Subject: Powered hand orthosis for our clinics

Hello,

We supply orthoses to rehabilitation clinics. Many patients there have lost their grip after a stroke or a spinal injury. We need a powered hand exoskeleton for the left hand that opens and closes the fingers and thumb and bends the wrist. We expect 100 a year, each fitted to one patient, and we send a scan of every hand.

In the reference scan the forearm is 62 mm thick and the wrist 40 mm. Wrist to knuckles is 75 mm, the middle finger's segments are 47, 21 and 20 mm, and the fingers are 12 to 17 mm across. Swelling changes forearm and wrist independently, by 2 mm either way. A carer must be able to lay the limp arm and fingers in without threading them through anything.

The wrist needs 50° of driven travel with 1 Nm. Finger knuckles need 50° with 0.3 Nm, and the thumb's knuckle 50° with 0.12 Nm. Each finger should close through at least 160° over its three joints within 10 seconds, and open again under power. The patient should hold a 0.5 kg bottle, skin against the object. The thumb is set by hand, from beside the palm to facing the fingers.

Please keep it to 400 g complete, 140 mm high with the hand level and the thumb beside the palm, and no more than 210 mm behind the wrist joint.

It should obey the patient's forearm muscles and radio commands from our headset. Our clinics charge 7.4 V packs; one should last a 45-minute session with the drives working a fifth of the time. It must never be on the mains while worn, and will be assessed to IEC 60601-1. If the power fails, the carer must free the hand at once, without tools. Expect sweat and daily wiping.

We can pay about €3,000 each.

Regards,
Purchasing, orthotics

---

I start with the bottle. Half a kilogram held 85 mm ahead of the wrist is 0.42 Nm, and a hand of about 0.5 kg at 60 mm adds 0.29 Nm. So 1 Nm at the wrist lifts both and leaves 0.29 Nm for the hand module's own weight. The harder limit is 400 g, because motors are heavy.

**Where the motors go**

A micro linear actuator with 50 mm stroke weighs 38 g and measures 98 mm between its eyes when closed. The back of the hand is 75 mm long, so it doesn't fit there, and its weight would load the wrist. I put the digits' motors in a box under the forearm and send the force forward through cables.

One actuator per finger would be simplest to control. Two fingers per actuator save 76 g and a dual motor driver, and both the mass and the €3,000 ask for that. The price is that a pair moves together, and a finger that meets the object first takes the pair's whole force. That can injure a weak finger, so before any patient wears it, a force sensor on each finger's wire must stop the pair's motor at 22.5 N, half of the actuator's 45 N, opening and closing. The model below has none yet, and the room for the four of them in the box is still to be worked out. The wrist has the same 50 mm type, and the thumb a smaller one with 20 mm stroke.

In the box the two finger actuators lie side by side. Stacking them would add a case height of 17.5 mm and take the product from 124 to about 142 mm. They point backwards and their wires fold forward over them, so the sheaths start near the middle of the box. That leaves about 80 mm for the climb to the wrist cuff with no bend tighter than 20 mm. A rod that pulls in pushes its two wires forward and closes the fingers.

**Holding a limp arm**

A closed sleeve would have to be threaded on. I use two upper cuffs on an open side frame, and two lower cuffs that swing down on a hinge at the thumb side, so the arm goes in from the other side. Each lower cuff has its own knob, because forearm and wrist swell separately. The cuffs stand 122 mm apart, so 1 Nm becomes about 8 N on the skin.

The frame is two hollow levers, half-lapped at a hub. At its 75 N peak the wrist actuator pulls 40.8 mm above that hub: 3.06 Nm. Two 5 mm dowels 36 mm apart take 85 N each from this, and with the shear the upper one takes 123 N. It bears 123 / (5 × 2.1) = 12 MPa, which PA12 at 48 MPa carries. The upper dowel sits in a round hole and the lower one in a slot, so that printing scatter can't stop assembly.

**Bending the wrist without dragging the hand**

The wrist's axis runs through the arm, where no pin can go. A fork beside the wrist, on that axis, hinges the hand module to the wrist cuff. The rod drives a slider on the cuff's back, and a stainless leaf, 8.8 × 0.5 mm, carries the push to the hand. The 1.2 mm nylon plate over it covers and guides, but floats in slots. Even unperforated its bending stiffness is about 7,300 N mm² against the leaf's 17,400, so the leaf should do the pushing. I estimate that the leaf is stable to about 100 N.

The lever is never less than 27.4 mm, so 45 N gives 1.23 Nm. Bending the leaf fully down costs about 0.2 Nm of that. With the actuator's bracket clamped back, the hand goes from 27° up to 28° down. Clamped 14 mm forward, the drive mostly lowers the hand.

**Knuckles with no room for a pin**

Fingers lie side by side, so nothing fits between two knuckles. Each finger base carries a curved rail centred on the knuckle, and a guide rides on it with three greased shoes. The middle and end joints do have room for pins on one side. A single side link on the little-finger side holds both plain pivots, 6 mm aluminium sleeves in reamed eyes, and leaves the thumb side open for laying the finger in.

A tendon glove only pulls, and a stiff hand must also be opened. So each digit has a steel strip that pushes and pulls. One strip 0.6 mm thick, bent to the 11 mm radius at rest, would strain 0.3 / 11 = 2.7 % and stay bent. Six leaves of 0.1 mm strain 0.05 / 11 = 0.45 %. In a fist the slots' ends let them bend to 8 mm, or 0.63 %: about 1,200 MPa at each grip, so their life must still be worked out. The lowest leaf drives; the other five slide on it and stiffen it over the joints.

The pushed wire acts at 30.25 mm from the knuckle, 27.25 mm on the little finger. A 49 mm stroke turns the middle finger's knuckle through 53° and leaves enough strip for 80° and 48° further out, 181° in all. Each wire gets 22.5 N, or 0.68 Nm before friction. I expect sheath and strip to take half. That leaves 0.34 Nm at the knuckle. At the middle joint the strip lies only 8.85 mm from the axis, so a straight finger has about 0.1 Nm there, or 2.4 N at the fingertip 41 mm away.

Meander springs join the four finger bases, so that the fingers can spread and the palm can arch. The outer two bases also clasp the hand's edges, with foam pads under the palm. Fingertip shells are open below, so skin touches the object. The thumb's base is clamped on 18 face teeth, which gives four places over 60°.

**A hundred hands, none alike**

At 100 a year, each to its own scan, a mould would never pay. The frame, cuffs, shells and box are laser-sintered PA12, which needs no tooling and allows hollow arms with walls from 1.3 mm if I leave holes for the powder. Rails and strip tracks are printed on their sides to be smooth; the plate and meanders lie flat, so that they bend along their layers. Running eyes are reamed. Bushes, sleeves, ferrules and cable nipples are turned, leaves are laser-cut from 301 spring steel, and the yokes are laser-cut and folded. The domed hub disc is printed resin, and the pads are cut foam. I buy the actuators, knobs, pins, switches, sensors, battery and standard screws, and have the controller board made.

**Power, signals and letting go**

Two dry-electrode modules read the forearm muscles, and a receiver takes the headset's commands. One board drives all four motors and limits force by current. With four motors at 0.43 A for a fifth of the time, plus 0.1 A of logic, the average is 0.44 A, so 450 mAh lasts about an hour. There is no charging socket: the pack unplugs behind a door and comes out. The board's three power plugs differ, so none fits another's socket. A latching button cuts the motors.

The lead screws hold without power, which is good for a grip and bad in a power cut. Two red pull pins therefore hold the digit actuators' rear eyes. Pulled, they let the actuators slide and the hand open.

Each digit is built first, then joined into the hand module. Frame, cuffs and wrist follow, then the filled tray, and the battery goes in last. Wires and sheaths are wearing parts; each ferrule clips in sideways and is locked by its own wire.

**Against the brief**

- Fit to the scan: met. The pads stand 61.6 and 40.4 mm apart, for 62 and 40 mm ± 2 mm. The forearm jaw closes 2.7 mm at its middle and the wrist jaw 8.5 mm; both open much further.
- Laying the arm and fingers in: met for the arm, as the open cuffs leave over 80 mm at the forearm and 65 mm at the wrist; to be tested for the hand. Closed fingertips would have to be slipped on, about 8.5 mm deep, so their ends too are open at the side. The mouth there spans 124°, which is 88 % of the bore; the other finger shells' 112° make 83 %. The hand's edges must still be slipped into the clasps, and whether the open ends are stiff enough to hold the strip is to be tested too.
- Wrist: 55° met; 1 Nm to be tested, as friction and the springs share a margin of 0.23 Nm. If they take more, the rod's rated 45 N must rise.
- Finger knuckles: 53° and, on the little finger, 62°, met if the cable's play, still to be measured, stays under 1.7 mm; 0.3 Nm to be tested, as at least half of the little finger's 0.61 Nm must get through. Otherwise its arc must grow to the others' 33 mm.
- Thumb knuckle: 50° with 0.12 Nm to be tested. The thumb's two joints together take up 19.7 of the 20 mm stroke, which leaves almost nothing for play in the cable, so the end joint must stop short of its 60°. The drive gives 20 N × 10.55 mm = 0.21 Nm, so 57 % must arrive. If half is lost, as I expect on the fingers, 0.11 Nm is a miss, and the rated 20 N has to become at least 23 N.
- Closing: at least 181°, met. It takes 49 / 6.5 = 7.5 s without load; under load the 10 seconds are to be tested. It opens under power.
- Bottle, skin against the object: to be tested, as the finger that first reaches 22.5 N on its wire stops its partner too.
- Thumb setting: four places are there; setting it by hand is to be tested. A socket screw would need a hex key, so this one has a fluted 10 mm head for the fingers, which clears the wrist jaw's hinge by at least 1 mm at every bend of the wrist. With the hand level only about 3.5 mm is free below it; bending the wrist down gives the carer's fingers more room.
- Mass: missed. My sum is about 460 g, still to be weighed, and the wires' force sensors will add to it. Even leaving out a whole finger actuator would save only 38 of the 60 g, so my question to purchasing is whether the clinics can accept the extra weight.
- Height 124 of 140 mm with the hand level and the thumb beside the palm, and 186 of 210 mm behind the wrist joint: met.
- Muscle and radio control: provided, to be tested.
- Session: about an hour by calculation, to be tested.
- No mains while worn: not assured yet. With the door off, a charger can reach the plug of a pack still inside, so the plug must be hidden until the pack is out.
- Release at once, without tools: two pins and two knobs provide it; to be tested.
- IEC 60601-1: missed as long as one finger can take its pair's whole force. The rest of it, sweat and wiping are to be tested.
- €3,000: not costed. Printing without tooling, paired fingers and stock actuators serve it.

Weak spots that stay open: the hoods over the knuckles may not survive a knock and need thicker crowns, and the ferrules' ledges are thin and must be calculated. The meanders depend on glue and need a pin through each key. Some boxes may need their four screw holes eased, so I must draw these larger. Pressing the main switch hard with the forearm jaw loose loads the lower cuff and lid, so I'll try that on the first unit.

design.py (build123d, millimetres) builds the pieces and their assembly, and ends with product, the parts list, where each made piece names the folder of its shop programs. Its other words: bodies: what moves as one, the first standing still; joins: how the copies of a body hold; joints: a tree, each at 0 in the pose drawn; stops: copies that meet at the end of a range; loops: pins that close a linkage; couples: gears, screws, belts and cables; springs: their two ends; cables: drawn only; order: each copy with the way it comes from, and how far; show: about six seconds of the product at work; stands: false if it is held, hung or bolted down; mounted: what a wall, door or bench holds; limbs: a latch, tab or flap that bends as part of its piece; yearly: how many are made in a year; spec: the ratings, loads, sizes and flows of such a product; drives: what moves each axis; tools: tool points with their payload. Part 1 of 4:

FILE: design.py
"""Powered hand exoskeleton for a left hand: forearm brace, wrist plate, five digit modules, drive box."""

from collections import namedtuple
from functools import cache
from math import asin, atan2, cos, degrees, hypot, radians, sin, sqrt, tan

from build123d import *


DECK_HEIGHT = 105
DECK = Pos(0, 0, DECK_HEIGHT)
INSERT_WALL = 1.0  # a heat-set insert's hole is this much over its thread
EDGE = 0.15  # chamfer of the small turned pieces
DRILL_POINT = 0.3  # length of a drill's point, in diameters

# Side frame: two levers, half-lapped in an X
HUB = Pos(-57, 0, -36)
HUB_R, HUB_SCREW = 24, 4
HUB_INSIDE, LAP_Y, HUB_OUTSIDE = -34, -41.2, -50
LAP_PILOT, LAP_DOWEL, LAP_DOWEL_R = 9, 5, 18
LAP_PLAY, LAP_FLOAT, LAP_SOCKET = 0.3, 0.7, 3.4  # the upper dowel locates; the lower one clocks in a slot, and the pilot stands free, both by the float; the sockets' depth
DISC_R, DISC_DOME = 22, 4
DISC_POCKET = [(5.2, 0), (5.2, 2.8), (10, 2.5), (15.5, 1.7), (19.5, 1.5), (19.5, 0)]  # in its back: radius and depth
REAR_X, FRONT_X = -118.5, 6
EYE_FLOOR, EYE_SCREW = 3.2, 2.5  # an eye's floor, under its cuff's spigot, and the screw through it
# Arm sections from the hub outward: x, outer y, inner y, bottom, top
REAR_UPPER_ARM = [(-2, -45.5, -34.5, -8, 22), (-14, -46.5, -34.5, -2, 25), (-26, -46.5, -34.5, 8, 28), (-38, -46.5, -34.5, 15, 30), (-51, -46.4, -34.5, 17, 31), (-61.5, -45.5, -35, 17, 31)]
FRONT_UPPER_ARM = [(2, -49, -35, -8, 22), (14, -49.5, -35, -2, 25), (26, -49, -35, 8, 28), (38, -48.5, -35, 15, 30), (53, -46.8, -35, 17, 31), (63, -45.5, -35, 17, 31)]
FRONT_LOWER_ARM = [(2, -41, -34.5, -22, 2), (14, -42, -34.2, -23, -3), (24, -43.4, -33.5, -24.5, -8.5), (34, -43.4, -33.5, -27.5, -13.5), (44, -43, -33.5, -31.5, -18.5), (51, -42.5, -33.5, -33, -22.5)]
REAR_LOWER_ARM = [(-2, -49, -41.5, -22, 2), (-14, -49, -41.5, -24, -3), (-26, -49, -41, -27, -11), (-38, -48.5, -40, -30, -17), (-54, -48.7, -37.8, -32.2, -22.3), (-59, -49, -37, -32, -24)]
LEVER_WALL, LOWER_WALL, ESCAPE = 1.3, 1.9, 4  # hubs and thick arms are hollow, with holes that let the powder out
HUB_RIM, HUB_RIB, HUB_SKIN = 1.8, 1.8, 1.6

# Jaws: the two lower cuffs swing down on a hinge along the lower arms' ends, the rear one with the drive box. Each has its own knob, and is clamped at the forearm's or the wrist's size
JAW_X, JAW_Y, JAW_Z = (-120, 0), -38, -64  # the faces that the lugs lie on, and the axis
JAW_RANGE, WRIST_JAW_RANGE = (-4, 35), (-12, 35)
HINGE_R, HINGE_BOSS, HINGE_LUG, HINGE_PLAY, HINGE_SCREW = 6.5, 7, 4, 0.2, 4
FRONT_LUG, LID_LUG = 7, 3.8  # the lower wrist cuff's and the lid's, on the front bush
BARREL, LONG_BARREL = HINGE_LUG + 2 * HINGE_PLAY, FRONT_LUG + LID_LUG + 3 * HINGE_PLAY
BUSH = (7, 4.2, 11, 1)  # the eye that it runs in, its bore, flange across and thick
CLAMP_R, QUADRANT_R, QUADRANT_SLOT = 17, 22.5, 4.4
KNOB = (11, 3, 18, 5, 10)  # collar across and long, head across and long, stud

# Cuffs: crest (x, y, z), 1 above or -1 below the arm, radius, length, edges in y, corner; the lever's eye (x, z, radius, outer y, inner y)
Cuff = namedtuple("Cuff", "crest up radius length y0 y1 corner eye")
Eye = namedtuple("Eye", "x z r outer inner")
REAR_CUFF = Cuff((-116, 0, -5.2), 1, 42, 52, -30, 31, 17, Eye(REAR_X, -12, 8, -46, -34.6))
WRIST_CUFF = Cuff((6.4, 3, -5.6), 1, 36, 44, -30, 25.5, 18, Eye(FRONT_X, -12, 8, -46, -34.6))
LOWER_REAR_CUFF = Cuff((-116, 0, -76.8), -1, 42, 52, -28.5, 28.5, 16, None)
LOWER_WRIST_CUFF = Cuff((3, 3, -56), -1, 36, 36, -24, 31, 13, None)
REAR_WEB, FRONT_WEB = [(-26.5, -63.5), (-8, -73), (10, -73), (10, -75), (3, -78.2), (-8, -78.2), (-12.5, -76), (-22, -76)], [(-20, -46), (2, -53), (2, -55.8), (-20, -60.5)]  # from a lug to its cuff
LID_WEB, LID_GUSSET = [(-11, -65), (-11, -79), (-25, -79)], 9  # from its lug to the lid's front wall, and back along its side
WEB_POCKET = ((-29, -60.6), (-19, -55.4), 5.5, 2.6)  # in both sides of the front web: from, to, wide, deep
CUFF_WALL, PAD, PAD_CORNER = 2, 3, 10
CUFF_VENT, REAR_VENTS, WRIST_VENTS = (18, 5.5), [(13.5, -12), (13.5, -4), (13.5, 4), (13.5, 12), (-13, 14)], [(0, 10), (0, 18)]  # in the lower cuffs
TUNNEL, TUNNEL_ANGLES, TUNNEL_X = 3.1, (104, 175), -18  # for the sheaths, between the wrist cuff and its pad: depth, from and to, where it starts
FLANK = (9.5, 132, 30)  # the cuff swells over it: offset, direction and radius
EMG = (22, 14, 4)  # dry-electrode module
EMG_X = -13  # from the rear cuffs' middle
# Pads: their cuff, the angles of their ends, and a notch (two x, two angles) for the electrodes
REAR_PAD = (REAR_CUFF, -41, 41, (-30, EMG_X + EMG[0] / 2 + 1, -12, 12))
WRIST_PAD = (WRIST_CUFF, -50, 40, None)
LOWER_WRIST_PAD = (LOWER_WRIST_CUFF, -52, 36, None)

# Linear actuator, 50 mm stroke, from its rear eye
CASE_X, COLLAR_X, TUBE_X, CAP_X, ROD_X, ROD_EYE = 5.5, 35.5, 43, 94, 95.6, 98.4
CASE_HALF, CASE_TOP, TUBE, ROD_D, LUG, EYE_D = 7.2, 10.3, 12, 8.4, 8, 4.2
ROD_END = (7.4, 5.6)  # wide, thick
WRIST_ACTUATOR = Pos(-129.5, -3.6, 4.8)
WRIST_ROD_OUT, WRIST_TRAVEL = 0.8, 13.8
CASE_SCREWS, CASE_SCREW_HEAD = ((7.6, 5.2), (33.6, 5.2)), 2  # on the case's top

# Bracket on the rear cuff
BRACKET_X, BRACKET_Y, BRACKET_TOP, BRACKET_T = (-136.5, -89.5), (-17.5, 16), -2.5, 4
BRACKET_HOLES, BRACKET_HOLE_Y, BRACKET_INSERT_Y = (-130, -114, -100), 11.3, -14.2
BRACKET_TRACK, BRACKET_SLOT = (6.8, 1.1), 3.4  # wide, deep
BRACKET_BACK = BRACKET_HOLES[2] - BRACKET_HOLES[1]  # clamped at its slots' ends, it lets the rod lift the hand as far as it lowers it
BRACKET_POSTS, BRACKET_POST_TOP = (7.6, 6.2), -5.1  # on the cuff, round the two screws: across
BRACKET_POCKET = (-121, -92.5, 5)  # under the actuator's case: from, to, half its width
CHEEK_Y = (-14, 5)  # seats of the cross bolt's head and nut

# Dorsal plate
PLATE, PLATE_HALF, PLATE_SEAM = 1.2, 15.2, 0.5
TAIL_X = (-26.6, -28.6)  # thumb side, little-finger side
SCREW_X, SCREW_Y = 6.5, 11.8
SLOT_W, INNER_SLOT_W, INNER_SLOT_Y = 4.5, 3.8, 3.9
FIELD_X, FIELD_LENGTH, FIELD_BEND = 10, 52, 4
FIELD_R = FIELD_LENGTH / radians(FIELD_BEND)
ROWS, ROW_PITCH, COLUMNS, PERFORATION = 21, 2.42, (3, 7.7, 12.4), (3.3, 1.15)
FRONT_PAD, FRONT_PAD_LENGTH, FRONT_SCREW_AT, FRONT_SCREW_Y = 2.4, 11.8, 7.6, 9
FIELD_END = Location((FIELD_X + FIELD_R * sin(radians(FIELD_BEND)), 0, -FIELD_R * (1 - cos(radians(FIELD_BEND)))), (0, FIELD_BEND, 0))
HAND = FIELD_END * Pos(FRONT_SCREW_AT, 0, 0)
SPACER = (4.2, 1.5, 7.6, 0.6)  # barrel across and long, flange across and thick
SPACER_BORE = 3.2

# Under the plate, the rod drives a slider on the wrist cuff's rails, and a spring leaf carries its force to the hand; the plate floats on its spacers
PUSH_LEAF, PUSH_LEAF_Y, PUSH_LEAF_END, PUSH_LEAF_HOLE = 0.5, (-14.8, -6), 3.4, 3.2
SLIDER_X, SLIDER_DECK, SLIDER_DEPTH, SLIDER_WALL, SLIDER_BOSS, SLIDER_PLAY = (-10, 16), 1.6, 4.4, 1.3, 6.8, 0.25
GUIDE_X, GUIDE_Y, GUIDE_HEAD = (-15, 27), (4.8, 6.3, 8), 1.1  # a rail's stem from and to, and its head's edge
ROD_TAB, ROD_BARS = 5.2, ((-9.5, -5.9), (-1.9, 1.9))  # the bars lie between the plate's slots

# Stay: its fork hinges the hand module on a lug of the wrist cuff, on the wrist's own axis, so that the leaf's push turns the hand about it
WRIST_AXIS, WRIST_LUG, WRIST_LUG_R = (30, -29), 7.5, 7
FORK_Y, FORK_R, FORK_BRIDGE = (-40.9, -30.5, -25.4), 10.2, (-140, 75)  # its outside and its inner cheek; the bridge round the lug
LUG_SWING = (112, 177)  # the directions of the lug's arm from the fork, at the ends of the wrist's range
STAY_FRONT, STAY_Y, STAY_Z, STAY_W, STAY_H = 55, -20.6, -9.8, 9.6, 12.4
TENON, TENON_PLAY, STAY_SCREW_X = (10, 6, 8.8), 0.15, 50  # the central module's, in the stay's front: long, wide, high
# Sections of the stay, and of the wrist cuff's arm that carries it: x, outer y, inner y, bottom, top
STAY_ARM = [(33, -38, -25.6, -31, -20), (37, -35, -23.6, -30, -12), (41, -29.4, -18.8, -25, -5.6), (46, -25.4, -15.8, -16, -3.6)]
LUG_ARM = [(4, -34.2, -24, -18, -8), (14, -34.3, -25.5, -25, -10), (21.5, -37.9, -29.5, -31, -15.5), (28, -37.9, -30.7, -35, -22)]
SLEEVE = (3, 8.7)  # across, long; on the arc guides' cross screws
SLEEVE_BORE, SLEEVE_PLAY = 2.1, 0.04

# Central module, under the plate's front
TAB, TAB_EYE, TAB_GAP, TAB_NECK, SADDLE, PIVOT_D = 5, 12.4, 0.3, 11, 2.6, 6.6
SADDLE_TOP = -TAB - 2 * TAB_GAP
WING = [(55.2, -15.6), (55.2, -25.2), (60, -23.6), (64.4, -17), (64.4, -14), (59.8, -14), (59.8, -15.6)]  # toward the thumb; it carries the tenon
GUSSET, GUSSET_Z = [(55.2, -16), (60.4, -16), (60.4, 3), (55.2, -11)], (-10.4, -4.4)  # from the wing to the stop bar
TAIL_STOP = (4.4, 7.8)  # width and reach of a base's stop tail

# Digits: the knuckle's centre, yaw, pitch and roll; link lengths; inner radii of the shells; radius of the arc; the outer joints' flexion over a whole stroke.
# The fingers' planes lie so that they close side by side; the wearer rolls the outer two further, against their meanders
Digit = namedtuple("Digit", "knuckle attitude lengths radii arc flexion")
INDEX = Digit((95, -36.5, -32.5), (-22, 2, 4), (43, 20, 20), (8.3, 7.3, 6.6), 33, (80, 48))
MIDDLE = Digit((105, -14.5, -30.5), (-7.5, 6, -2), (47, 21, 20), (8.3, 7.3, 6.6), 33, (80, 48))
RING = Digit((105, 9.5, -30.5), (3, 7, -4), (45, 22, 20), (8.3, 7.3, 6.6), 33, (80, 48))
LITTLE = Digit((95, 33, -31.5), (18.5, 5, -17), (34, 20, 19), (7.3, 6.5, 6), 30, (80, 48))
THUMB = Digit((56, -46, -60.5), (-47, 12, 50), (35, 32), (9, 8.5), None, (50, 60))
FINGERS = {"Index": INDEX, "Middle": MIDDLE, "Ring": RING, "Little": LITTLE}
DIGITS = {**FINGERS, "Thumb": THUMB}
GRIP_TRAVEL, THUMB_TRAVEL = (-6, 43), (-4, 16)  # of the wires, from straight digits to a fist
GRIP_STROKE, THUMB_STROKE = GRIP_TRAVEL[1] - GRIP_TRAVEL[0], THUMB_TRAVEL[1] - THUMB_TRAVEL[0]
SPREAD = {"Index": (-10, 10), "Middle": (-10, 7), "Ring": (-7, 10), "Little": (-10, 10)}
TWIST = {"Index": (-4, 16), "Little": (-35, 4)}  # the outer meanders twist as the palm arches
SHELL, JOINT_GAP = 1.2, 0.4
BELT = 2.1  # the first shell is narrow under the finger, and so thicker there
WRAP = (-110, 138)  # a shell clips on from the side: from the palm, over the little-finger side and the back
PAD_WINDOW = (310, 8.5)  # a fingertip is open below up to this angle and this far from its end, so that the skin grips
TIP_MOUTH = (146, 270)  # and at the side between these angles right to its end, so that the finger is laid in
# Under a joint both shells' ends lean back and stand off, so that 4 mm stay open in a fist and no skin is nipped
PIP_RELIEF, DIP_RELIEF, THUMB_RELIEF = ((52, 3.5), (28, 1.8)), ((24, 1.8), (24, 2.6)), (30, 2)
STEP, STEP_FOOT = 2.4, 0.6  # beside the strip the shells' walls step past each other at the middle and end joints: how far, and from what share of their radius up

# Strip and its T-slot; heights count from the slot's middle.
# A strip is a pack of flat spring leaves, all hooked on one peg in the fingertip. The lowest drives; the covers slide on it, and stiffen it where it spans a joint
STRIP_W, LEAF, COVERS, STRIP_LIFT, SPRING_STEEL = 6, 0.1, 5, 1.8, "stainless spring steel 301"
STRIP_T, DRIVE_LEAF = LEAF * (COVERS + 1), -LEAF * COVERS / 2
COVER_REACH, COVER_SLIDE, COVER_SLOT, LEAF_BEND = 26, 1, 3.5, 11  # behind a finger's middle joint; the play and width of the slot for the thumb's stud; a leaf's radius over a joint at rest
SLOT_HALF, SLOT_PLAY, SLOT_MOUTH, LIP = 3.25, 0.5, 2.1, 1.3
LEAD_OUT = (8, 3)  # at a joint the slot's floor falls away, so that the pulled leaf is not kinked: radius, reach
LAND = 4.9  # half the width of a shell's back
TRACK_ROOF, TRACK_LIP, TRACK_GROOVE, TRACK_WEB = 1.1, 1.1, 1.2, 2.1  # where a stud or a nipple runs
TONGUE_ROOT, ANCHOR_X, STRIP_END = 3, 10.5, 14.5  # in a fingertip: the catch's root, its peg, and the wall that the strip butts on
TONGUE_HALF, TONGUE_SLIT, ANCHOR_PEG, ANCHOR_HOLE = 1.5, 0.6, (2.7, 0.75), 3
STRIP_TAIL, STUD_EYE = 3.6, 3.1  # behind the stud or nipple, and the hole for it
STUD_HEAD, STUD_NECK, STUD_FLANGE, STUD_FLATS, STUD_STEM = 5.4, 3.7, 6, 3.8, 3
STUD_SEAT, STUD_TOP = 2.4, 5.6
STUD_RIM, STUD_EDGE = 0.6, 0.3
STUD_HOLE = (2.5, 2.05, 2.3, 1.5)  # thread, its core, and the heights at which they end
NIPPLE_NECK, NIPPLE_TOP, NIPPLE_TIP, NIPPLE_RIM, NIPPLE_CHAMFER, NIPPLE_LIFT = 2.5, 2.7, -1, 0.25, 0.6, 1.5  # on a finger's wire; its stem and flange are the stud's

# Push-pull cables: 1 x 19 stainless strand, greased, in a nylon sheath that bends no tighter than R20. They are wearing parts
WIRE, SHEATH, WIRE_LIFT, WIRE_HOLE = 1.5, 2.5, 1.8, 1.6
CABLE_STOP = (4, 4)  # swaged on; across, long
FERRULE = (4.8, 1.6, 3.6, 3.4)  # head across and long, shank across and long
FERRULE_BORES, FERRULE_NOSE = (2.6, 1.7, 0.5), 0.3  # for the sheath, for the wire, and where the first ends
SEAT_HALF, SEAT_WALL, SEAT_PLAY, SEAT_BARB = 3.6, 1.4, 0.15, 0.4  # a ferrule's head lies between two shoulders
FERRULE_SLOPE, FERRULE_BACK = 32, 12.5  # on a finger's base, and its seat's distance from where the wire meets the arc

# Arc guide and the knuckle rail that it rides on; angles count up from the finger's line
ARC_REAR, ARC_FRONT, STUD_OPEN = 140, 59, 90 + FERRULE_SLOPE
ARC_DOWN, RAMP, RAMP_R = 14, 50, 18
CHEEK_IN, CHEEK_OUT, SHELL_X, SHELL_SWEEP = 2.6, 4.3, 13.5, 7
SHORTER = 3.5  # by this the little finger's shell and the bars of its base lie further back
CROSS_ANGLES, CROSS_INSET = (128, 113), 9.5  # the two cross screws
# Hood: a black channel on each base, which slides into the arc guide and keeps the pushed wire in its groove all the way over the knuckle
HOOD, HOOD_FLANGE, HOOD_CROWN, HOOD_GROOVE, HOOD_PLAY = (1.7, 2.75, 5), 2.8, 1.9, 3, 0.25  # heights of its underside, flanges and crown; half their widths
HOOD_TAB, HOOD_SCREW, HOOD_PAD = (4.2, 5.4, 2.4), (-12.8, -0.4), 7  # behind its screw, wide, thick; the screw's place from where the wire meets the arc; the height of the pad under it
RAIL_HALF, RAIL_DEPTH, RAIL_PLAY = 2.3, 6.5, 0.25
RAIL_LUG = (1, 1.6)  # the knuckle's end stop, which meets the front sleeve: half its width, height
SHOE, INNER_SHOE, OUTER_SHOES = 1.6, (128, 99), ((142, 134), (105, 99))  # greased, and far apart so that they do not jam
BASE_HALF, BASE_T, REST_Y, REST_X, REST_SIZE = 4.4, 4.6, 6.8, (-10.5, 10), (4.2, 4.6)
NECK_X, NECK_HALF = -18, 7.7
# An outer base clasps its edge of the hand, and the finger is closed against the padded tongue under the palm. Each is printed to the wearer's hand
CLASP_X, CLASP, CLASP_SKIN, CLASP_ENDS = (-21, -9), 5.4, 1.5, 4.2  # thick at the side, where it is two skins, and at its ends
CLASP_ROOM, CLASP_BENDS = 3.7, (8, 6)  # beside the finger; inner radii above and below
HAND_THICK = {"Index": 30, "Little": 24}
PALM_PAD, PALM_PAD_T, PALM_PAD_CORNER, PALM_PAD_X = (16, 12), 6, 4, -14

# Side pivots
PIVOT, PIVOT_FLANGE, PIVOT_THREAD, EAR, EAR_R, LINK_GAP, LINK, LINK_EYE = 6, 8, 3, 2.9, 5.2, 0.25, 3.8, 2.9
PIVOT_FIT, PIVOT_RIM, PIVOT_LEAD, KNURL = 0.06, 0.5, 0.2, 0.08  # a knurl stands so much over its seat
WAFER_HEAD = (8, 0.8, 4)  # the pivots' screw: head across and high, length
WEB_HALF, NOSE = 3, (7.5, 3)  # the web that carries a side link; reach and thickness of the ear's nose, which meets it at full flexion

# Meanders: the two bases, where on each they key in, and where their legs turn
MEANDERS = [("Index", "Middle", -20.5, -22, (-4.5, 3.5, -3, 5.5)), ("Middle", "Ring", -22, -22, (4, -2.5, 8, -2, 4)), ("Ring", "Little", -22, -20.5, (4.5, -2.5, 6.5, -3, 3.5, -4.5))]
WEB, MEANDER_DEPTH, MEANDER_NECK = 0.8, 2.4, 1
KEY, KEY_PLAY = (2, 2.2), 0.15  # wide and deep, and the room for glue

# Thumb base, with a straight track for its stud
THUMB_STUD_X, THUMB_TRACK_X, THUMB_BAR_X, THUMB_LUG_X = -19, -27, (-21, 0), 29.5
THUMB_WINDOWS = [(90, 17.5, 19, 4), (150, 17.5, 14, 7)]  # in its shell: direction, middle, long, wide
THUMB_SWIVEL = 20  # the cable comes in askew, to clear the wrist; the stud swivels to follow it
THUMB_BAR = Rot(-45, 0, 0) * Pos(0, 0, 9.2)
# The base is clamped to the stay beside the wrist, clear of the thumb's root, on face teeth: in four places from beside the hand to opposite the fingers.
# The screw is reached from behind, with the hand in place
THUMB_MOUNT, OPPOSITION = Location((21.5, -39.5, -49.5), (0, 0, 12)) * Rot(0, 90, 0), (0, 60)
MOUNT_R, MOUNT_BOSS, MOUNT_SEAT, MOUNT_EYE, MOUNT_SCREW = 7.5, 7.5, 5, 7.6, 4
MOUNT_NUT, NUT_SLOT = 2.9, 200  # the nut's distance from the teeth, and the direction of its slot
MOUNT_KNOB = (8, 2.5, 10, 4.5, 12)  # as KNOB; the collar stands in the seat, and the small head clears the wrist jaw's hinge
MOUNT_NOSE, MOUNT_NOSE_H = (-50, -30), 1.8  # the nose that ends the swing: from and to, height
TEETH, TOOTH_FLANK, TOOTH_TIP, TOOTH_BORE, MOUNT_LIFT = 18, 30, 0.6, 8.6, 1.4  # two turns of the screw free them
MOUNT_WEB, MOUNT_WEB_Y = [(14.6, -46), (22, -46), (31, -38), (27, -30), (23, -31), (14.6, -38)], (-44.5, -34.4)  # from the stay's fork to its toothed boss
# Sections of the beam from the teeth to the base's ear: x, outer y, inner y, bottom, top
THUMB_BEAM = [(-29, -12.6, -4.2, 10.5, 20), (-17, -12.4, -3.6, 6.5, 15), (-6, -12.5, -7, -3, 6.5)]

# Drive box under the forearm
BOX_X, BOX_HALF, BOX_CORNER, BOX_WALL = (-156, 10), 29.5, 5, 0.9
LID_Z, FLOOR_Z = -79.4, -DECK_HEIGHT + BOX_WALL
HUMP_X, HUMP_TOP, HUMP_STEP, HUMP_EDGE = (-86, -50), -64.6, (-56, -17.5), 2.4  # its roof rises between two x; ahead of the step it is narrower
WINDOW = (-36, -69.6)  # for the sheaths, in the upright walls of the step: its front and top
DRIVE_Z = FLOOR_Z + CASE_TOP + 0.2
DRIVE_Y, DRIVE_EYE_X, GRIP_ROD_OUT = (-20, -1), 1.5, GRIP_TRAVEL[1] + 0.5
DRIVES = [Location((DRIVE_EYE_X, y, DRIVE_Z), (0, 180, 0)) for y in DRIVE_Y]
MID_Y = sum(DRIVE_Y) / 2
THUMB_DRIVE, THUMB_CASE, THUMB_ROD_EYE = Location((-82, 15.6, DRIVE_Z), (0, 0, 180)), (5, 38, -12.5, 9), 43.5
# Each red pin holds rear eyes. Pulled, it lets its actuators slide back, and the hand opens without power
PIN_D, PIN_GRIPS = 4, (36, 20)
YOKE_X, YOKE_T, YOKE_BEND, YOKE_HOLE, YOKE_STOP_X, YOKE_WIRE_Y, YOKE_WIRE_Z = (-2.6, 6), 0.8, 0.8, 2.6, 1.7, 4.5, 10.6
CHANNEL, CHANNEL_WALL, CHANNEL_SLIT, CHANNEL_X = 4.4, 0.9, 1.3, (-152.5, -94)  # each wire and its stop run in one, so that they cannot buckle
BLOCK_SCREW_X = (-141, -99)
BOX_SCREWS, BOX_EAR = [(-112, -32.5), (-112, 32.5), (-10, -32.5), (1, 32.5)], (6.4, 3.5, 5.5)  # ears: across, high on the tray and on the lid
CUFF_SCREWS = [(-112, -22), (-112, 23)]
LID_PAD = (7.4, 3.6)  # from each rear ear to its cuff's post: wide, high
GROMMET_AT, GROMMET = (-24, -72.4), (4.8, 7.5, 10.4, 1.3)  # for the leads: bore, groove, flange across and thick
DRAINS = [(x, y) for x in (-125, -52) for y in DRIVE_Y]
BATTERY, BATTERY_AT, DOOR_SCREW = (58, 17, 14), (-46.5, 19.5, FLOOR_Z + 2), (-57, FLOOR_Z + 20.2)
DOOR_KNOB, PULL_TAB = (6, 1.5, 10, 3, 6), (12, 0.3)
# The pack's lead ends in a keyed plug. Its socket lies over the pack, behind a hatch of the door
SOCKET, PLUG, PLUG_DEPTH, PLUG_BARB, HATCH = (7.4, 5.8, 7), (5.7, 4, 7.5), 5, 0.35, (14, 7.4)
SOCKET_PLACE = Location((-66.5, 13.5, FLOOR_Z + 20.4), (-90, 0, 0))
BOARD, BOARD_AT, BOARD_HOLES = (42, 52, 1), Location((-23, 7, FLOOR_Z + 21.5), (0, 0, -90)), [(x, y) for x in (-17.5, 17.5) for y in (-22.5, 22.5)]
BOARD_CORNER = 3
PLUGS = {"wrist": (-17.5, 13.5), "thumb": (-17.5, 4.5), "ring and little": (-17.5, -4.5), "index and middle": (-17.5, -13.5), "stop": (-10, 21), "battery": (-1, 21), "switch": (9, 21),
         "extensor": (-9, -22), "flexor": (-1, -22), "receiver": (8, -22), "distance": (17.5, 10)}  # on the board
# No power lead fits another's socket: JST series and ways, all 3 A. The leads take the outer pins
POWER_PLUGS, POWER_PITCH = {"battery": ("XH", 2), "switch": ("XH", 3), "stop": ("XA", 2)}, 2.5
PIN_SPAN = {name: (ways - 1) * POWER_PITCH for name, (_, ways) in POWER_PLUGS.items()}
PANEL_Z, SWITCH_X, STOP_Y = FLOOR_Z + 10, -10, 16.5
SENSOR = Location((BOX_X[1], -9.5, LID_Z - 3.6), (0, 90, 0)) * Rot(0, 0, 90)  # it looks along the palm at what is to be grasped


# ---- features ----

def block(x0, x1, y0, y1, z0, z1, mode=Mode.ADD, at=Location()):
    with Locations(at * Pos((x0 + x1) / 2, (y0 + y1) / 2, (z0 + z1) / 2)):
        Box(abs(x1 - x0), abs(y1 - y0), abs(z1 - z0), mode=mode)


def along(point, way):
    return Plane(origin=tuple(point), z_dir=tuple(way)).location


def peg(point, way, d, length, mode=Mode.ADD, at=Location(), tip=None):
    """A cylinder, or with tip a cone, from a point along a direction."""
    with Locations(at * along(point, way)):
        if tip is None:
            Cylinder(d / 2, length, align=(Align.CENTER, Align.CENTER, Align.MIN), mode=mode)
        else:
            Cone(d / 2, tip / 2, length, align=(Align.CENTER, Align.CENTER, Align.MIN), mode=mode)


def bore(point, way, d, depth, at=Location(), lead=0):
    peg(point, way, d, depth, Mode.SUBTRACT, at)
    if lead:
        peg(point, way, d + 2 * lead, lead, Mode.SUBTRACT, at, tip=d)


def insert_hole(point, way, thread, depth, at=Location()):
    bore(point, way, thread + INSERT_WALL, depth, at)


def countersink(point, way, thread, depth):
    """For ISO 10642, its head flush at the point."""
    peg(point, way, 2.24 * thread, 1.12 * thread - 0.5, Mode.SUBTRACT, tip=1)
    bore(point, way, thread + 0.4, depth)
    bore(point, -Vector(way), 2.24 * thread, 3)


def polar(r, angle, centre=(0, 0)):
    return centre[0] + r * cos(radians(angle)), centre[1] + r * sin(radians(angle))


def outline(plane, points):
    with BuildSketch(plane) as sketch:
        with BuildLine():
            Polyline(*points, close=True)
        make_face()
    return sketch.sketch


def sector(plane, r0, r1, a0, a1, centre=(0, 0)):
    with BuildSketch(plane) as sketch:
        with BuildLine():
            for r in (r0, r1):
                ThreePointArc(*(polar(r, a, centre) for a in (a0, (a0 + a1) / 2, a1)))
            for a in (a0, a1):
                Line(polar(r0, a, centre), polar(r1, a, centre))
        make_face()
    return sketch.sketch


def walk(point, heading, steps):
    """Points and headings along steps of (length, 0) and (radius, turn); a positive turn is clockwise."""
    spots = [(point, heading)]
    for size, turn in steps:
        chord = 2 * size * sin(radians(abs(turn) / 2)) if turn else size
        point, heading = polar(chord, heading - turn / 2, point), heading - turn
        spots.append((point, heading))
    return spots


def ribbon(plane, point, heading, steps, low, high):
    """The face between two offsets from such a path."""
    spots = walk(point, heading, steps)
    with BuildSketch(plane) as sketch:
        with BuildLine():
            for lift in (low, high):
                for (p, h), (q, k), (size, turn) in zip(spots, spots[1:], steps):
                    ends = polar(lift, h + 90, p), polar(lift, k + 90, q)
                    if turn:
                        m, g = walk(p, h, [(size, turn / 2)])[1]
                        ThreePointArc(ends[0], polar(lift, g + 90, m), ends[1])
                    else:
                        Line(*ends)
            for p, h in (spots[0], spots[-1]):
                Line(polar(low, h + 90, p), polar(high, h + 90, p))
        make_face()
    return sketch.sketch


def across(sketch, half, mode=Mode.ADD):
    extrude(sketch, amount=half, both=True, mode=mode)


def lofted(rows, corner, wall=0, mode=Mode.ADD, at=Location()):
    """An arm along x through sections of (x, outer y, inner y, bottom, top), or its hollow."""
    sections = []
    for x, outer, inner, bottom, top in rows:
        with BuildSketch(Plane(at * Plane.YZ.offset(x).location)) as section:
            with Locations(((outer + inner) / 2, (bottom + top) / 2)):
                RectangleRounded(inner - outer - 2 * wall, top - bottom - 2 * wall, corner)
        sections.append(section.sketch)
    loft(sections, mode=mode)


def turned(points):
    """A round piece about z from its (radius, z) outline."""
    with BuildPart() as part:
        revolve(outline(Plane.XZ, points), Axis.Z)
    return part.part


def spot(place, x=0, y=0, z=0):
    return (place * Pos(x, y, z)).position


def way(place, x, y, z):
    return (spot(place, x, y, z) - place.position).normalized()


X, Y, Z = Vector(1, 0, 0), Vector(0, 1, 0), Vector(0, 0, 1)


# ---- side frame ----

def spigot(eye):
    """Side and depth of the square socket in an eye."""
    return eye.r + 1, eye.inner - eye.outer - EYE_FLOOR


def lever(y0, y1, upper, lower, lower_wall, eye, hinge_x):
    """A hub from y0 to y1. Its upper arm ends in the eye that takes a cuff's spigot, its lower arm in a boss of the jaw's hinge."""
    at, back = HUB.inverse(), (X if hinge_x < HUB.position.X else -X)
    with BuildPart() as part:
        peg((0, y0, 0), Y, 2 * HUB_R, y1 - y0)
        fillet([e for e in part.edges().filter_by(GeomType.CIRCLE) if abs(e.arc_center.Y - LAP_Y) > 1], 2.5)
        for rows in (upper, lower):
            lofted(rows, 2.4)
        add(lever_eye(eye))
        hollow_arm(upper[2:5], LEVER_WALL)
        hollow_arm(lower[2:5], lower_wall)
        socket = at * Pos(eye.x, eye.inner, eye.z)
        side, depth = spigot(eye)
        half = side / 2 + 0.15
        block(-half, half, -depth, 1, -half, half, Mode.SUBTRACT, socket)
        bore((0, 0, 0), -Y, EYE_SCREW + 0.4, 20, socket)
        peg((hinge_x, JAW_Y, JAW_Z), back, 2 * HINGE_R, HINGE_BOSS, at=at)
    return part.part


def hollow_arm(rows, wall):
    lofted(rows, 1, wall, Mode.SUBTRACT)
    for (x, outer, inner, bottom, top), step in ((rows[0], 4), (rows[-1], -4)):
        bore((x + step * x / abs(x), (outer + inner) / 2, (bottom + top) / 2), -Z, ESCAPE, (top - bottom) / 2 + 3)


def lever_eye(eye):
    with BuildPart() as part:
        peg((eye.x, eye.outer, eye.z), Y, 2 * eye.r, eye.inner - eye.outer, at=HUB.inverse())
        fillet(part.edges().filter_by(GeomType.CIRCLE), 1.6)
    return part.part


def lap(side, depth, wider=0):
    """Room for the other lever's hub, and four pockets that lighten this one. The two at the arms' roots are closed boxes."""
    bore((0, LAP_Y, 0), Y * side, 2 * HUB_R + 0.8, 12)
    block(12.5 * side, -30 * side, LAP_Y, LAP_Y + 12 * side, 0, 32, Mode.SUBTRACT)
    with BuildSketch(Plane.XZ.offset(-LAP_Y)) as pockets:
        Circle(HUB_R - HUB_RIM)
        Circle((LAP_PILOT + wider) / 2 + HUB_RIB, mode=Mode.SUBTRACT)
        for angle in (-8 * side, 90):
            Rectangle(2 * HUB_R, HUB_RIB, angle, mode=Mode.SUBTRACT)
        with Locations((0, -LAP_DOWEL_R - 1), (0, LAP_DOWEL_R + 1)):
            SlotCenterToCenter(2 + wider, LAP_DOWEL + 3, rotation=90, mode=Mode.SUBTRACT)
    for pocket in pockets.sketch.faces():
        middle = pocket.center()
        skin = HUB_SKIN * (middle.X * middle.Z * side > 0)
        extrude(Pos(0, -side * skin, 0) * pocket, amount=depth - skin - LEVER_WALL, dir=-Y * side, mode=Mode.SUBTRACT)
        bore(middle, -Y * side, ESCAPE, HUB_SKIN + 1)


def make_inner_lever():
    with BuildPart() as part:
        add(lever(LAP_Y, HUB_INSIDE, REAR_UPPER_ARM, FRONT_LOWER_ARM, LOWER_WALL, REAR_CUFF.eye, JAW_X[1]))
        quadrant(lug_plane(JAW_X[1] - HINGE_LUG, HUB.inverse()), [-angle for angle in WRIST_JAW_RANGE])
        insert_hole((JAW_X[1], JAW_Y, JAW_Z), -X, HINGE_SCREW, 6, HUB.inverse())
        lap(-1, HUB_INSIDE - LAP_Y, LAP_FLOAT)
        bore((0, LAP_Y, 0), Y, LAP_PILOT + LAP_PLAY + LAP_FLOAT, LAP_SOCKET, lead=0.5)
        bore((0, LAP_Y, LAP_DOWEL_R), Y, LAP_DOWEL + LAP_PLAY, LAP_SOCKET, lead=0.4)
        with BuildSketch(Plane.XZ.offset(-LAP_Y)):
            with Locations((0, -LAP_DOWEL_R)):
                SlotCenterToCenter(LAP_FLOAT, LAP_DOWEL + LAP_PLAY, rotation=90)
        extrude(amount=-LAP_SOCKET, mode=Mode.SUBTRACT)
        chamfer(part.edges(Select.LAST).group_by(Axis.Y)[0], 0.4)
        bore((0, LAP_Y, 0), Y, HUB_SCREW + 0.5, 10)
        bore((0, HUB_INSIDE, 0), Y, 2 * DISC_R + 1, 6)
    return part.part


def make_outer_lever():
    with BuildPart() as part:
        add(lever(HUB_OUTSIDE, LAP_Y, FRONT_UPPER_ARM, REAR_LOWER_ARM, LEVER_WALL, WRIST_CUFF.eye, JAW_X[0]))
        with BuildSketch(Plane(HUB.inverse() * Plane.YZ.offset(JAW_X[0]).location)):
            with Locations((JAW_Y - CLAMP_R / 2 - 2, JAW_Z)):
                SlotCenterToCenter(CLAMP_R - 4, KNOB[0] - 1)
        extrude(amount=HINGE_BOSS - 1)
        insert_hole((JAW_X[0], JAW_Y - CLAMP_R, JAW_Z), X, HINGE_SCREW, HINGE_BOSS, HUB.inverse())
        insert_hole((JAW_X[0], JAW_Y, JAW_Z), X, HINGE_SCREW, 6, HUB.inverse())
        lap(1, LAP_Y - HUB_OUTSIDE)
        for z, d in ((0, LAP_PILOT), (-LAP_DOWEL_R, LAP_DOWEL), (LAP_DOWEL_R, LAP_DOWEL)):
            peg((0, LAP_Y, z), Y, d, 2.5)
            peg((0, LAP_Y + 2.5, z), Y, d, 0.5, tip=d - 1)
        insert_hole((0, LAP_Y + 3, 0), -Y, HUB_SCREW, 9)
    return part.part


def make_hub_disc():
    """The domed pad that bears on the side of the forearm."""
    with BuildPart() as part:
        with BuildSketch(Plane.XZ):
            with BuildLine():
                Polyline((15.5, 2.8), (16.5, 3.3), (17.5, 3.2))
                ThreePointArc((17.5, 3.2), (20.2, 2.4), (DISC_R, 1))
                Polyline((DISC_R, 1), (DISC_R, 0), (0, 0), (0, DISC_DOME), (5, DISC_DOME))
                ThreePointArc((5, DISC_DOME), (10.5, 3.6), (15.5, 2.8))
            make_face()
        revolve(axis=Axis.Z)
        revolve(outline(Plane.XZ, DISC_POCKET), Axis.Z, mode=Mode.SUBTRACT)
        countersink((0, 0, DISC_DOME), -Z, HUB_SCREW, DISC_DOME)
    return part.part


def hinge_bush(length):
    """Screwed tight to a hinge's boss; the lugs run on its barrel, under its flange."""
    eye, hole, flange, thick = BUSH
    r = (eye - PIVOT_FIT) / 2
    return turned([(hole / 2, 0), (r - EDGE, 0), (r, EDGE), (r, length), (flange / 2, length), (flange / 2, length + thick - EDGE), (flange / 2 - EDGE, length + thick), (hole / 2, length + thick)])


def make_hinge_bush():
    return hinge_bush(BARREL)


def make_long_bush():
    return hinge_bush(LONG_BARREL)


# ---- cuffs ----

def sag(radius, y):
    return radius - sqrt(radius**2 - y**2)


def home(cuff):
    """From the deck's places to the cuff's own."""
    return Pos(*cuff.crest).inverse()


def cuff_plan(cuff, inset=0):
    with BuildSketch(Plane.XY.offset(cuff.up)) as plan:
        with Locations((0, (cuff.y0 + cuff.y1) / 2)):
            RectangleRounded(cuff.length - 2 * inset, cuff.y1 - cuff.y0 - 2 * inset, cuff.corner - inset)
    extrude(plan.sketch, amount=-cuff.up * cuff.radius, mode=Mode.INTERSECT)


def cuff_leaf(cuff):
    with BuildPart() as part:
        with BuildSketch(Plane.YZ):
            with Locations((0, -cuff.up * cuff.radius)):
                Circle(cuff.radius)
                Circle(cuff.radius - CUFF_WALL, mode=Mode.SUBTRACT)
        extrude(amount=cuff.length, both=True)
        cuff_plan(cuff)
        fillet(part.faces().sort_by(SortBy.AREA)[-2:].edges(), 0.7)
    return part.part


def cuff_shell(cuff):
    """An upper cuff's leaf with the flared boss and square spigot that carry it."""
    eye = spot(home(cuff), cuff.eye.x, cuff.eye.inner, cuff.eye.z)
    side, depth = spigot(cuff.eye)
    with BuildPart() as part:
        add(cuff_leaf(cuff))
        root_y = -12
        root_z = -cuff.up * (sag(cuff.radius, root_y) + 3.4)
        for share, flare, high, rise in ((0, 0, 12.4, 0), (0.2, 0.06, 12, 0), (0.45, 0.2, 11.5, 0.05), (0.72, 0.31, 9.5, 0.3), (1, 0.22, 4, 1)):
            with BuildSketch(Plane.XZ.offset(-(eye.Y + share * (root_y - eye.Y)))):
                with Locations((eye.X, eye.Z + rise * (root_z - eye.Z))):
                    Ellipse((12.4 + flare * cuff.length) / 2, high / 2)
        loft()
        with BuildSketch(Plane.XZ.offset(-eye.Y)):
            with Locations((eye.X, eye.Z)):
                RectangleRounded(side, side, 1.2)
        extrude(amount=depth - 0.2)
        chamfer(part.faces().sort_by(Axis.Y)[0].edges(), 0.4)
        insert_hole(eye - Y * (depth - 0.2), Y, EYE_SCREW, 6)
    return part.part


def arm_room(cuff):
    bore((-cuff.length, 0, -cuff.up * cuff.radius), X, 2 * (cuff.radius - CUFF_WALL) - 0.04, 2 * cuff.length)


def emg_seat(cuff):
    block(EMG_X - EMG[0] / 2 - 0.2, EMG_X + EMG[0] / 2 + 0.2, -EMG[1] / 2 - 0.2, EMG[1] / 2 + 0.2, -cuff.up * (CUFF_WALL - 0.4), -cuff.up * 5, Mode.SUBTRACT)


def vents(places):
    with BuildSketch() as slots:
        with Locations(places):
            SlotOverall(*CUFF_VENT)
    across(slots.sketch, 12, Mode.SUBTRACT)


def box_posts(cuff, screws, foot):
    for x, y in screws:
        peg((x, y, foot), Z, 7, cuff.crest[2] + sag(cuff.radius, abs(y - cuff.crest[1]) + 3.5) + 0.5 - foot, at=home(cuff))
        insert_hole((x, y, foot), Z, 2.5, 5, home(cuff))


def lug_plane(x, at=Location()):
    return Plane(at * Plane.YZ.offset(x).location)


def lug_web(plane, points, thick):
    """From an eye on the jaw's hinge to what it carries."""
    axis = (JAW_Y, JAW_Z)
    extrude(outline(plane, [polar(HINGE_R - 0.3, -80, axis), *points[::-1], polar(HINGE_R - 0.3, 90, axis)]), amount=thick, dir=X)


def quadrant(at, swing):
    """An eye on the jaw's hinge, with the slotted quadrant that a knob clamps."""
    axis, (shut, wide) = (JAW_Y, JAW_Z), sorted(180 + angle for angle in swing)
    with BuildSketch(at) as lug:
        add(sector(Plane.XY, HINGE_R - 1, QUADRANT_R, shut - 18, wide + 18, axis))
        fillet([v for v in lug.vertices() if v.X < JAW_Y - 10], 4)
        with Locations(axis):
            Circle(HINGE_R)
        play = degrees((QUADRANT_SLOT - HINGE_SCREW) / 2 / CLAMP_R)
        with BuildLine(mode=Mode.PRIVATE) as slot:
            CenterArc(axis, CLAMP_R, shut + play, wide - shut - 2 * play)
        SlotArc(slot.edges()[0], QUADRANT_SLOT, mode=Mode.SUBTRACT)
    extrude(lug.sketch, amount=HINGE_LUG, dir=X)


# The head of the bracket's through screw, inside the rear cuff; and the insert for the other
BRACKET_SCREW = Vector(BRACKET_HOLES[1], BRACKET_HOLE_Y, REAR_CUFF.crest[2] - CUFF_WALL - sag(REAR_CUFF.radius - CUFF_WALL, BRACKET_HOLE_Y - 3))
BRACKET_SEAT = Vector(BRACKET_HOLES[1], BRACKET_INSERT_Y, BRACKET_POST_TOP)


def make_rear_cuff():
    at = home(REAR_CUFF)
    with BuildPart() as part:
        add(cuff_shell(REAR_CUFF))
        across(sector(Plane.YZ, REAR_CUFF.radius, REAR_CUFF.radius + 6, 95, 115.5, (0, -REAR_CUFF.radius)), REAR_CUFF.length / 2, Mode.SUBTRACT)  # the bracket's seat
        for y, d in zip((BRACKET_HOLE_Y, BRACKET_INSERT_Y), BRACKET_POSTS):
            peg((BRACKET_HOLES[1], y, BRACKET_POST_TOP), -Z, d, 6, at=at)
        arm_room(REAR_CUFF)
        emg_seat(REAR_CUFF)
        insert_hole(BRACKET_SEAT, -Z, 3, 7, at)
        countersink(spot(at, *BRACKET_SCREW), Z, 3, 8)
        for x in BRACKET_HOLES[::2]:
            bore((x, BRACKET_HOLE_Y, 0), -Z, BRACKET_SLOT, 12, at)
    return part.part


def cuff_flank(cuff):
    offset, angle, radius = FLANK
    with BuildPart() as part:
        peg((-cuff.length, *polar(offset, angle, (0, -cuff.radius))), X, 2 * radius, 2 * cuff.length)
        cuff_plan(cuff, 0.8)
    return part.part


WRIST_LUG_Y = FORK_Y[1] - HINGE_PLAY


def make_wrist_cuff():
    at, (x, z), inside = home(WRIST_CUFF), WRIST_AXIS, WRIST_CUFF.radius - CUFF_WALL
    (stem, neck, edge), top = GUIDE_Y, -SLIDER_DECK - SLIDER_PLAY
    with BuildPart() as part:
        add(cuff_shell(WRIST_CUFF))
        add(cuff_flank(WRIST_CUFF))
        block(-20, 30, -PLATE_HALF - 0.5, PLATE_HALF + 0.5, -SLIDER_DEPTH - SLIDER_PLAY, 0, Mode.SUBTRACT, at)  # the slider's way
        for side in (-1, 1):
            block(*GUIDE_X, side * stem, side * neck, top, WRIST_CUFF.crest[2] - 1.5, at=at)
            block(*GUIDE_X, side * stem, side * edge, top, top - GUIDE_HEAD, at=at)
        lofted(LUG_ARM, 2, at=at)
        arm_room(WRIST_CUFF)
        extrude(sector(Plane.YZ.offset(TUNNEL_X), inside - 1, inside + TUNNEL, *TUNNEL_ANGLES, (0, -WRIST_CUFF.radius)), amount=WRIST_CUFF.length / 2 - TUNNEL_X, dir=X, mode=Mode.SUBTRACT)
        peg((x, WRIST_LUG_Y, z), -Y, 2 * WRIST_LUG_R, WRIST_LUG, at=at)
        for y, side in ((WRIST_LUG_Y, 1), (WRIST_LUG_Y - WRIST_LUG, -1)):
            bore((x, y, z), Y * side, 2 * WRIST_LUG_R + 1, 5, at)
        bore((x, WRIST_LUG_Y, z), -Y, BUSH[0], WRIST_LUG, at)
        bore((ROD_PIN.X + WRIST_TRAVEL, ROD_PIN.Y, 0), -Z, 7, 4, at)  # room for the rod's screw
    return part.part


JAW_LUG_X, LID_LUG_X = (JAW_X[0] - HINGE_LUG, JAW_X[1]), JAW_X[1] + FRONT_LUG + HINGE_PLAY


def make_lower_rear_cuff():
    at = home(LOWER_REAR_CUFF)
    with BuildPart() as part:
        add(cuff_leaf(LOWER_REAR_CUFF))
        quadrant(lug_plane(JAW_LUG_X[0], at), JAW_RANGE)
        lug_web(lug_plane(JAW_LUG_X[0], at), REAR_WEB, HINGE_LUG)
        bore((JAW_LUG_X[0], JAW_Y, JAW_Z), X, BUSH[0], HINGE_LUG, at)
        box_posts(LOWER_REAR_CUFF, CUFF_SCREWS, LID_Z + LID_PAD[1])
        arm_room(LOWER_REAR_CUFF)
        vents(REAR_VENTS)
        emg_seat(LOWER_REAR_CUFF)
    return part.part


RECEIVER = Pos(*LOWER_WRIST_CUFF.crest) * Pos(9, 0, LOWER_WRIST_CUFF.radius) * Rot(52, 0, 0) * Pos(0, 0, -LOWER_WRIST_CUFF.radius - 0.6) * Rot(180, 0, 0)

def make_lower_wrist_cuff():
    at, x = home(LOWER_WRIST_CUFF), JAW_LUG_X[1]
    with BuildPart() as part:
        add(cuff_leaf(LOWER_WRIST_CUFF))
        with BuildSketch(lug_plane(x, at)) as lug:
            with Locations((JAW_Y, JAW_Z)):
                Circle(HINGE_R)
            with Locations((JAW_Y - CLAMP_R / 2, JAW_Z)):
                SlotCenterToCenter(CLAMP_R, KNOB[0] - 1)
        extrude(lug.sketch, amount=FRONT_LUG)
        lug_web(lug_plane(x, at), FRONT_WEB, FRONT_LUG)
        bore((x, JAW_Y, JAW_Z), X, BUSH[0], FRONT_LUG, at)
        insert_hole((x, JAW_Y - CLAMP_R, JAW_Z), X, HINGE_SCREW, FRONT_LUG, at)
        start, end, wide, deep = WEB_POCKET
        for face in (x, x + FRONT_LUG - deep):
            with BuildSketch(lug_plane(face, at)) as pocket:
                SlotCenterPoint((Vector(start) + Vector(end)) / 2, end, wide)
            extrude(pocket.sketch, amount=deep, mode=Mode.SUBTRACT)
        block(-5, 3, -3, 3, -1.6, 0, at=at * RECEIVER)
        arm_room(LOWER_WRIST_CUFF)
        vents(WRIST_VENTS)
    return part.part


def pad(cuff, a0, a1, notch):
    """Foam inside a cuff, between two angles from its crest (positive toward the little finger in an upper cuff, toward the thumb in a lower one)."""
    radius, half = pad_size(cuff)
    with BuildPart() as part:
        across(sector(Plane.YZ, radius - PAD, radius, 90 - a1, 90 - a0, (0, -cuff.radius)), half)
        fillet([e for e in part.edges() if abs(e.length - PAD) < 0.01], PAD_CORNER)
        if notch:
            x0, x1, b0, b1 = notch
            extrude(sector(Plane.YZ.offset(x0), radius - 2 * PAD, radius + 1, 90 - b1, 90 - b0, (0, -cuff.radius)), amount=x1 - x0, dir=X, mode=Mode.SUBTRACT)
    return part.part


def pad_size(cuff):
    return cuff.radius - CUFF_WALL - 0.02, cuff.length / 2 - 3


def make_rear_pad():
    return pad(*REAR_PAD)


def make_wrist_pad():
    return pad(*WRIST_PAD)


def make_lower_wrist_pad():
    return pad(*LOWER_WRIST_PAD)


def make_bracket():
    """Cradle of the wrist actuator, about that actuator's rear eye."""
    at, (x0, x1), (y0, y1) = WRIST_ACTUATOR.inverse(), BRACKET_X, BRACKET_Y
    eye = WRIST_ACTUATOR.position
    with BuildPart() as part:
        with BuildSketch(Plane(at).offset(BRACKET_TOP)):
            with Locations(((x0 + x1) / 2, (y0 + y1) / 2)):
                RectangleRounded(x1 - x0, y1 - y0, 8)
        extrude(amount=-BRACKET_T)
        fillet(part.faces().sort_by(Axis.Z)[-1].edges(), 1.2)
        floor = BRACKET_TOP - eye.Z - 1
        for start, end in ((CHEEK_Y[0] - 1.5, eye.Y), (eye.Y, CHEEK_Y[1] + 0.8)):
            with BuildSketch(Plane.XZ.offset(eye.Y - start)):
                with BuildLine():
                    ThreePointArc((-5.5, 0), polar(5.5, 130), polar(5.5, 72))
                    Polyline(polar(5.5, 72), (37 if start == eye.Y else 13, floor), (-5.5, floor), (-5.5, 0))
                make_face()
            extrude(amount=end - start, dir=Y)
        with BuildSketch(Plane(at).offset(BRACKET_TOP)):  # the sunk track of its fixing holes
            with Locations((sum(BRACKET_HOLES[::2]) / 2, BRACKET_HOLE_Y)):
                SlotCenterToCenter(BRACKET_HOLES[2] - BRACKET_HOLES[0], BRACKET_TRACK[0])
        extrude(amount=-BRACKET_TRACK[1], mode=Mode.SUBTRACT)
        block(-10, CASE_X, -LUG / 2 - 0.15, LUG / 2 + 0.15, -CASE_HALF, 10, Mode.SUBTRACT)
        block(CASE_X - 0.4, 45, -CASE_HALF - 0.2, CASE_HALF + 0.2, -CASE_HALF, 10, Mode.SUBTRACT)
        bore((0, -20, 0), Y, EYE_D, 40)
        bore((eye.X, CHEEK_Y[0], eye.Z), -Y, 8.2, 3, at)
        bore((eye.X, CHEEK_Y[1], eye.Z), Y, 9.4, 3, at)
        bore((x0 - 1, 0, REAR_CUFF.crest[2] - REAR_CUFF.radius), X, 2 * REAR_CUFF.radius, 60, at)
        with BuildSketch(Plane(at)):
            for y, start in ((BRACKET_HOLE_Y, BRACKET_HOLES[0]), (BRACKET_INSERT_Y, BRACKET_HOLES[1])):
                with Locations(((start + BRACKET_HOLES[2]) / 2, y)):
                    SlotOverall(BRACKET_HOLES[2] - start + 3, BRACKET_SLOT)
        extrude(amount=-12, mode=Mode.SUBTRACT)
        with BuildSketch(Plane(at).offset(BRACKET_POST_TOP)):  # the ways of the cuff's posts
            for y, d in zip((BRACKET_HOLE_Y, BRACKET_INSERT_Y), BRACKET_POSTS):
                with Locations((BRACKET_HOLES[1] + BRACKET_BACK / 2, y + y / abs(y))):
                    RectangleRounded(BRACKET_BACK + d + 1, d + 2.8, 1)
        extrude(amount=-6, mode=Mode.SUBTRACT)
        block(*BRACKET_POCKET[:2], eye.Y - BRACKET_POCKET[2], eye.Y + BRACKET_POCKET[2], -12, 0, Mode.SUBTRACT, at)
    return part.part


# ---- wrist ----

ROD_PIN = spot(WRIST_ACTUATOR, ROD_EYE + WRIST_ROD_OUT)
PLATE_SLOT = (-SCREW_X - WRIST_TRAVEL, SCREW_X + WRIST_ROD_OUT)
PLATE_STEPS = [(FIELD_R, FIELD_BEND), (FRONT_PAD_LENGTH, 0)]


def make_dorsal_plate():
    """Two perforated straps that bend over the wrist."""
    with BuildPart() as part:
        for side, tail in zip((-1, 1), TAIL_X):
            strap = ribbon(Plane.XZ.offset(-side * PLATE_SEAM / 2), (tail, 0), 0, [(FIELD_X - tail, 0), *PLATE_STEPS], PUSH_LEAF, PUSH_LEAF + PLATE)
            extrude(strap, amount=PLATE_HALF - PLATE_SEAM / 2, dir=Y * side)
            pad_side = outline(Plane(FIELD_END * Plane.XZ.offset(-side * PLATE_SEAM / 2).location), [(0.6, 1), (0.6, PUSH_LEAF + PLATE), (2.4, FRONT_PAD), (FRONT_PAD_LENGTH, FRONT_PAD), (FRONT_PAD_LENGTH, 1)])
            extrude(pad_side, amount=PLATE_HALF - PLATE_SEAM / 2, dir=Y * side)
        block(1, FRONT_PAD_LENGTH, PUSH_LEAF_Y[1] + 0.2, PLATE_HALF, 0, 1, at=FIELD_END)
        with BuildSketch():
            for side in (-1, 1):
                for y, width in ((SCREW_Y, SLOT_W), (INNER_SLOT_Y, INNER_SLOT_W)):
                    with Locations((sum(PLATE_SLOT) / 2, side * y)):
                        SlotCenterToCenter(PLATE_SLOT[1] - PLATE_SLOT[0] - (SLOT_W - SPACER[0]), width)
            with Locations([(FIELD_X + 1.4 + row * ROW_PITCH, side * y) for row in range(ROWS) for y in COLUMNS for side in (-1, 1)]):
                SlotOverall(*PERFORATION, rotation=90)
        extrude(amount=8, both=True, mode=Mode.SUBTRACT)
        with BuildSketch(Plane(HAND)):
            with Locations((0, 3 - FRONT_SCREW_Y), (0, FRONT_SCREW_Y - 3)):
                SlotCenterToCenter(6, 3.3, rotation=90)
        extrude(amount=4, both=True, mode=Mode.SUBTRACT)
    return part.part


def make_push_leaf():
    """Cut flat. It is clamped under the thumb side's two spacers and its front screw, near the stay's hinge."""
    (y0, y1), rear = PUSH_LEAF_Y, -SCREW_X - PUSH_LEAF_END
    with BuildPart() as part:
        steps = [(FIELD_X - rear, 0), PLATE_STEPS[0], (FRONT_SCREW_AT + PUSH_LEAF_END, 0)]
        extrude(ribbon(Plane.XZ.offset(-y0), (rear, 0), 0, steps, 0, PUSH_LEAF), amount=y1 - y0, dir=Y)
        for place in (Pos(-SCREW_X, -SCREW_Y, 0), Pos(SCREW_X, -SCREW_Y, 0), pivot_place("Middle")):
            bore((0, 0, -1), Z, PUSH_LEAF_HOLE, 2, place)
    return part.part


def make_slider():
    """It hooks under the heads of the wrist cuff's rails, and carries the plate's four screws."""
    (x0, x1), (_, neck, edge) = SLIDER_X, (y + SLIDER_PLAY for y in GUIDE_Y)
    with BuildPart() as part:
        block(x0, x1, -edge - SLIDER_WALL, edge + SLIDER_WALL, -SLIDER_DECK, 0)
        for side in (-1, 1):
            block(x0, x1, side * edge, side * (edge + SLIDER_WALL), -SLIDER_DEPTH, 0)
            block(x0, x1, side * neck, side * edge, -SLIDER_DEPTH, -SLIDER_DECK - GUIDE_HEAD - 2 * SLIDER_PLAY)
            with BuildSketch(Plane.XY.offset(PUSH_LEAF * (side > 0))):
                with Locations((0, side * SCREW_Y)):
                    SlotCenterToCenter(2 * SCREW_X, SLIDER_BOSS)
            extrude(amount=-SLIDER_DEPTH - PUSH_LEAF * (side > 0))
            for x in (-SCREW_X, SCREW_X):
                insert_hole((x, side * SCREW_Y, PUSH_LEAF), -Z, 3, SLIDER_DEPTH + PUSH_LEAF)
        for y0, y1 in ROD_BARS:
            block(TAIL_X[0], x0, y0, y1, -SLIDER_DECK, 0)
        with BuildSketch():
            Polygon((ROD_PIN.X, ROD_PIN.Y - ROD_TAB / 2), (TAIL_X[0], ROD_BARS[0][0]), (TAIL_X[0] + 3.4, ROD_BARS[0][0]), (TAIL_X[0] + 3.4, ROD_BARS[1][1]), (TAIL_X[0], ROD_BARS[1][1]), (ROD_PIN.X, ROD_PIN.Y + ROD_TAB / 2), align=None)
        extrude(amount=-SLIDER_DECK)
        peg((ROD_PIN.X, ROD_PIN.Y, -SLIDER_DECK), Z, ROD_TAB, SLIDER_DECK + ROD_PIN.Z - ROD_END[1] / 2)
        bore((ROD_PIN.X, ROD_PIN.Y, -SLIDER_DECK), Z, 2.7, 6)
    return part.part


def make_slot_spacer():
    d, length, flange, thick = SPACER
    return turned([(SPACER_BORE / 2, 0), (d / 2 - EDGE, 0), (d / 2, EDGE), (d / 2, length), (flange / 2, length), (flange / 2, length + thick - EDGE), (flange / 2 - EDGE, length + thick), (SPACER_BORE / 2, length + thick)])


def make_sleeve():
    r, length = (SLEEVE[0] - SLEEVE_PLAY) / 2, SLEEVE[1]
    return turned([(SLEEVE_BORE / 2, 0), (r - EDGE, 0), (r, EDGE), (r, length - EDGE), (r - EDGE, length), (SLEEVE_BORE / 2, length)])


def face_teeth(at, phase):
    """Cuts a ring of radial teeth in a face that looks along z; their flanks meet on the axis, in the middle plane."""
    half = tan(radians(180 / TEETH))
    deep = half / 2 / tan(radians(TOOTH_FLANK))
    with BuildPart() as gap:
        loft([outline(Plane.YZ.offset(r), [(0, -deep * r), (half * r, deep * r), (-half * r, deep * r)]) for r in (TOOTH_BORE / 2 - 0.2, MOUNT_R + 0.05)])
    bore((0, 0, -TOOTH_TIP), Z, TOOTH_BORE, 2 * TOOTH_TIP, at)
    add([at * Rot(0, 0, (k + phase) * 360 / TEETH) * gap.part for k in range(TEETH)], mode=Mode.SUBTRACT)
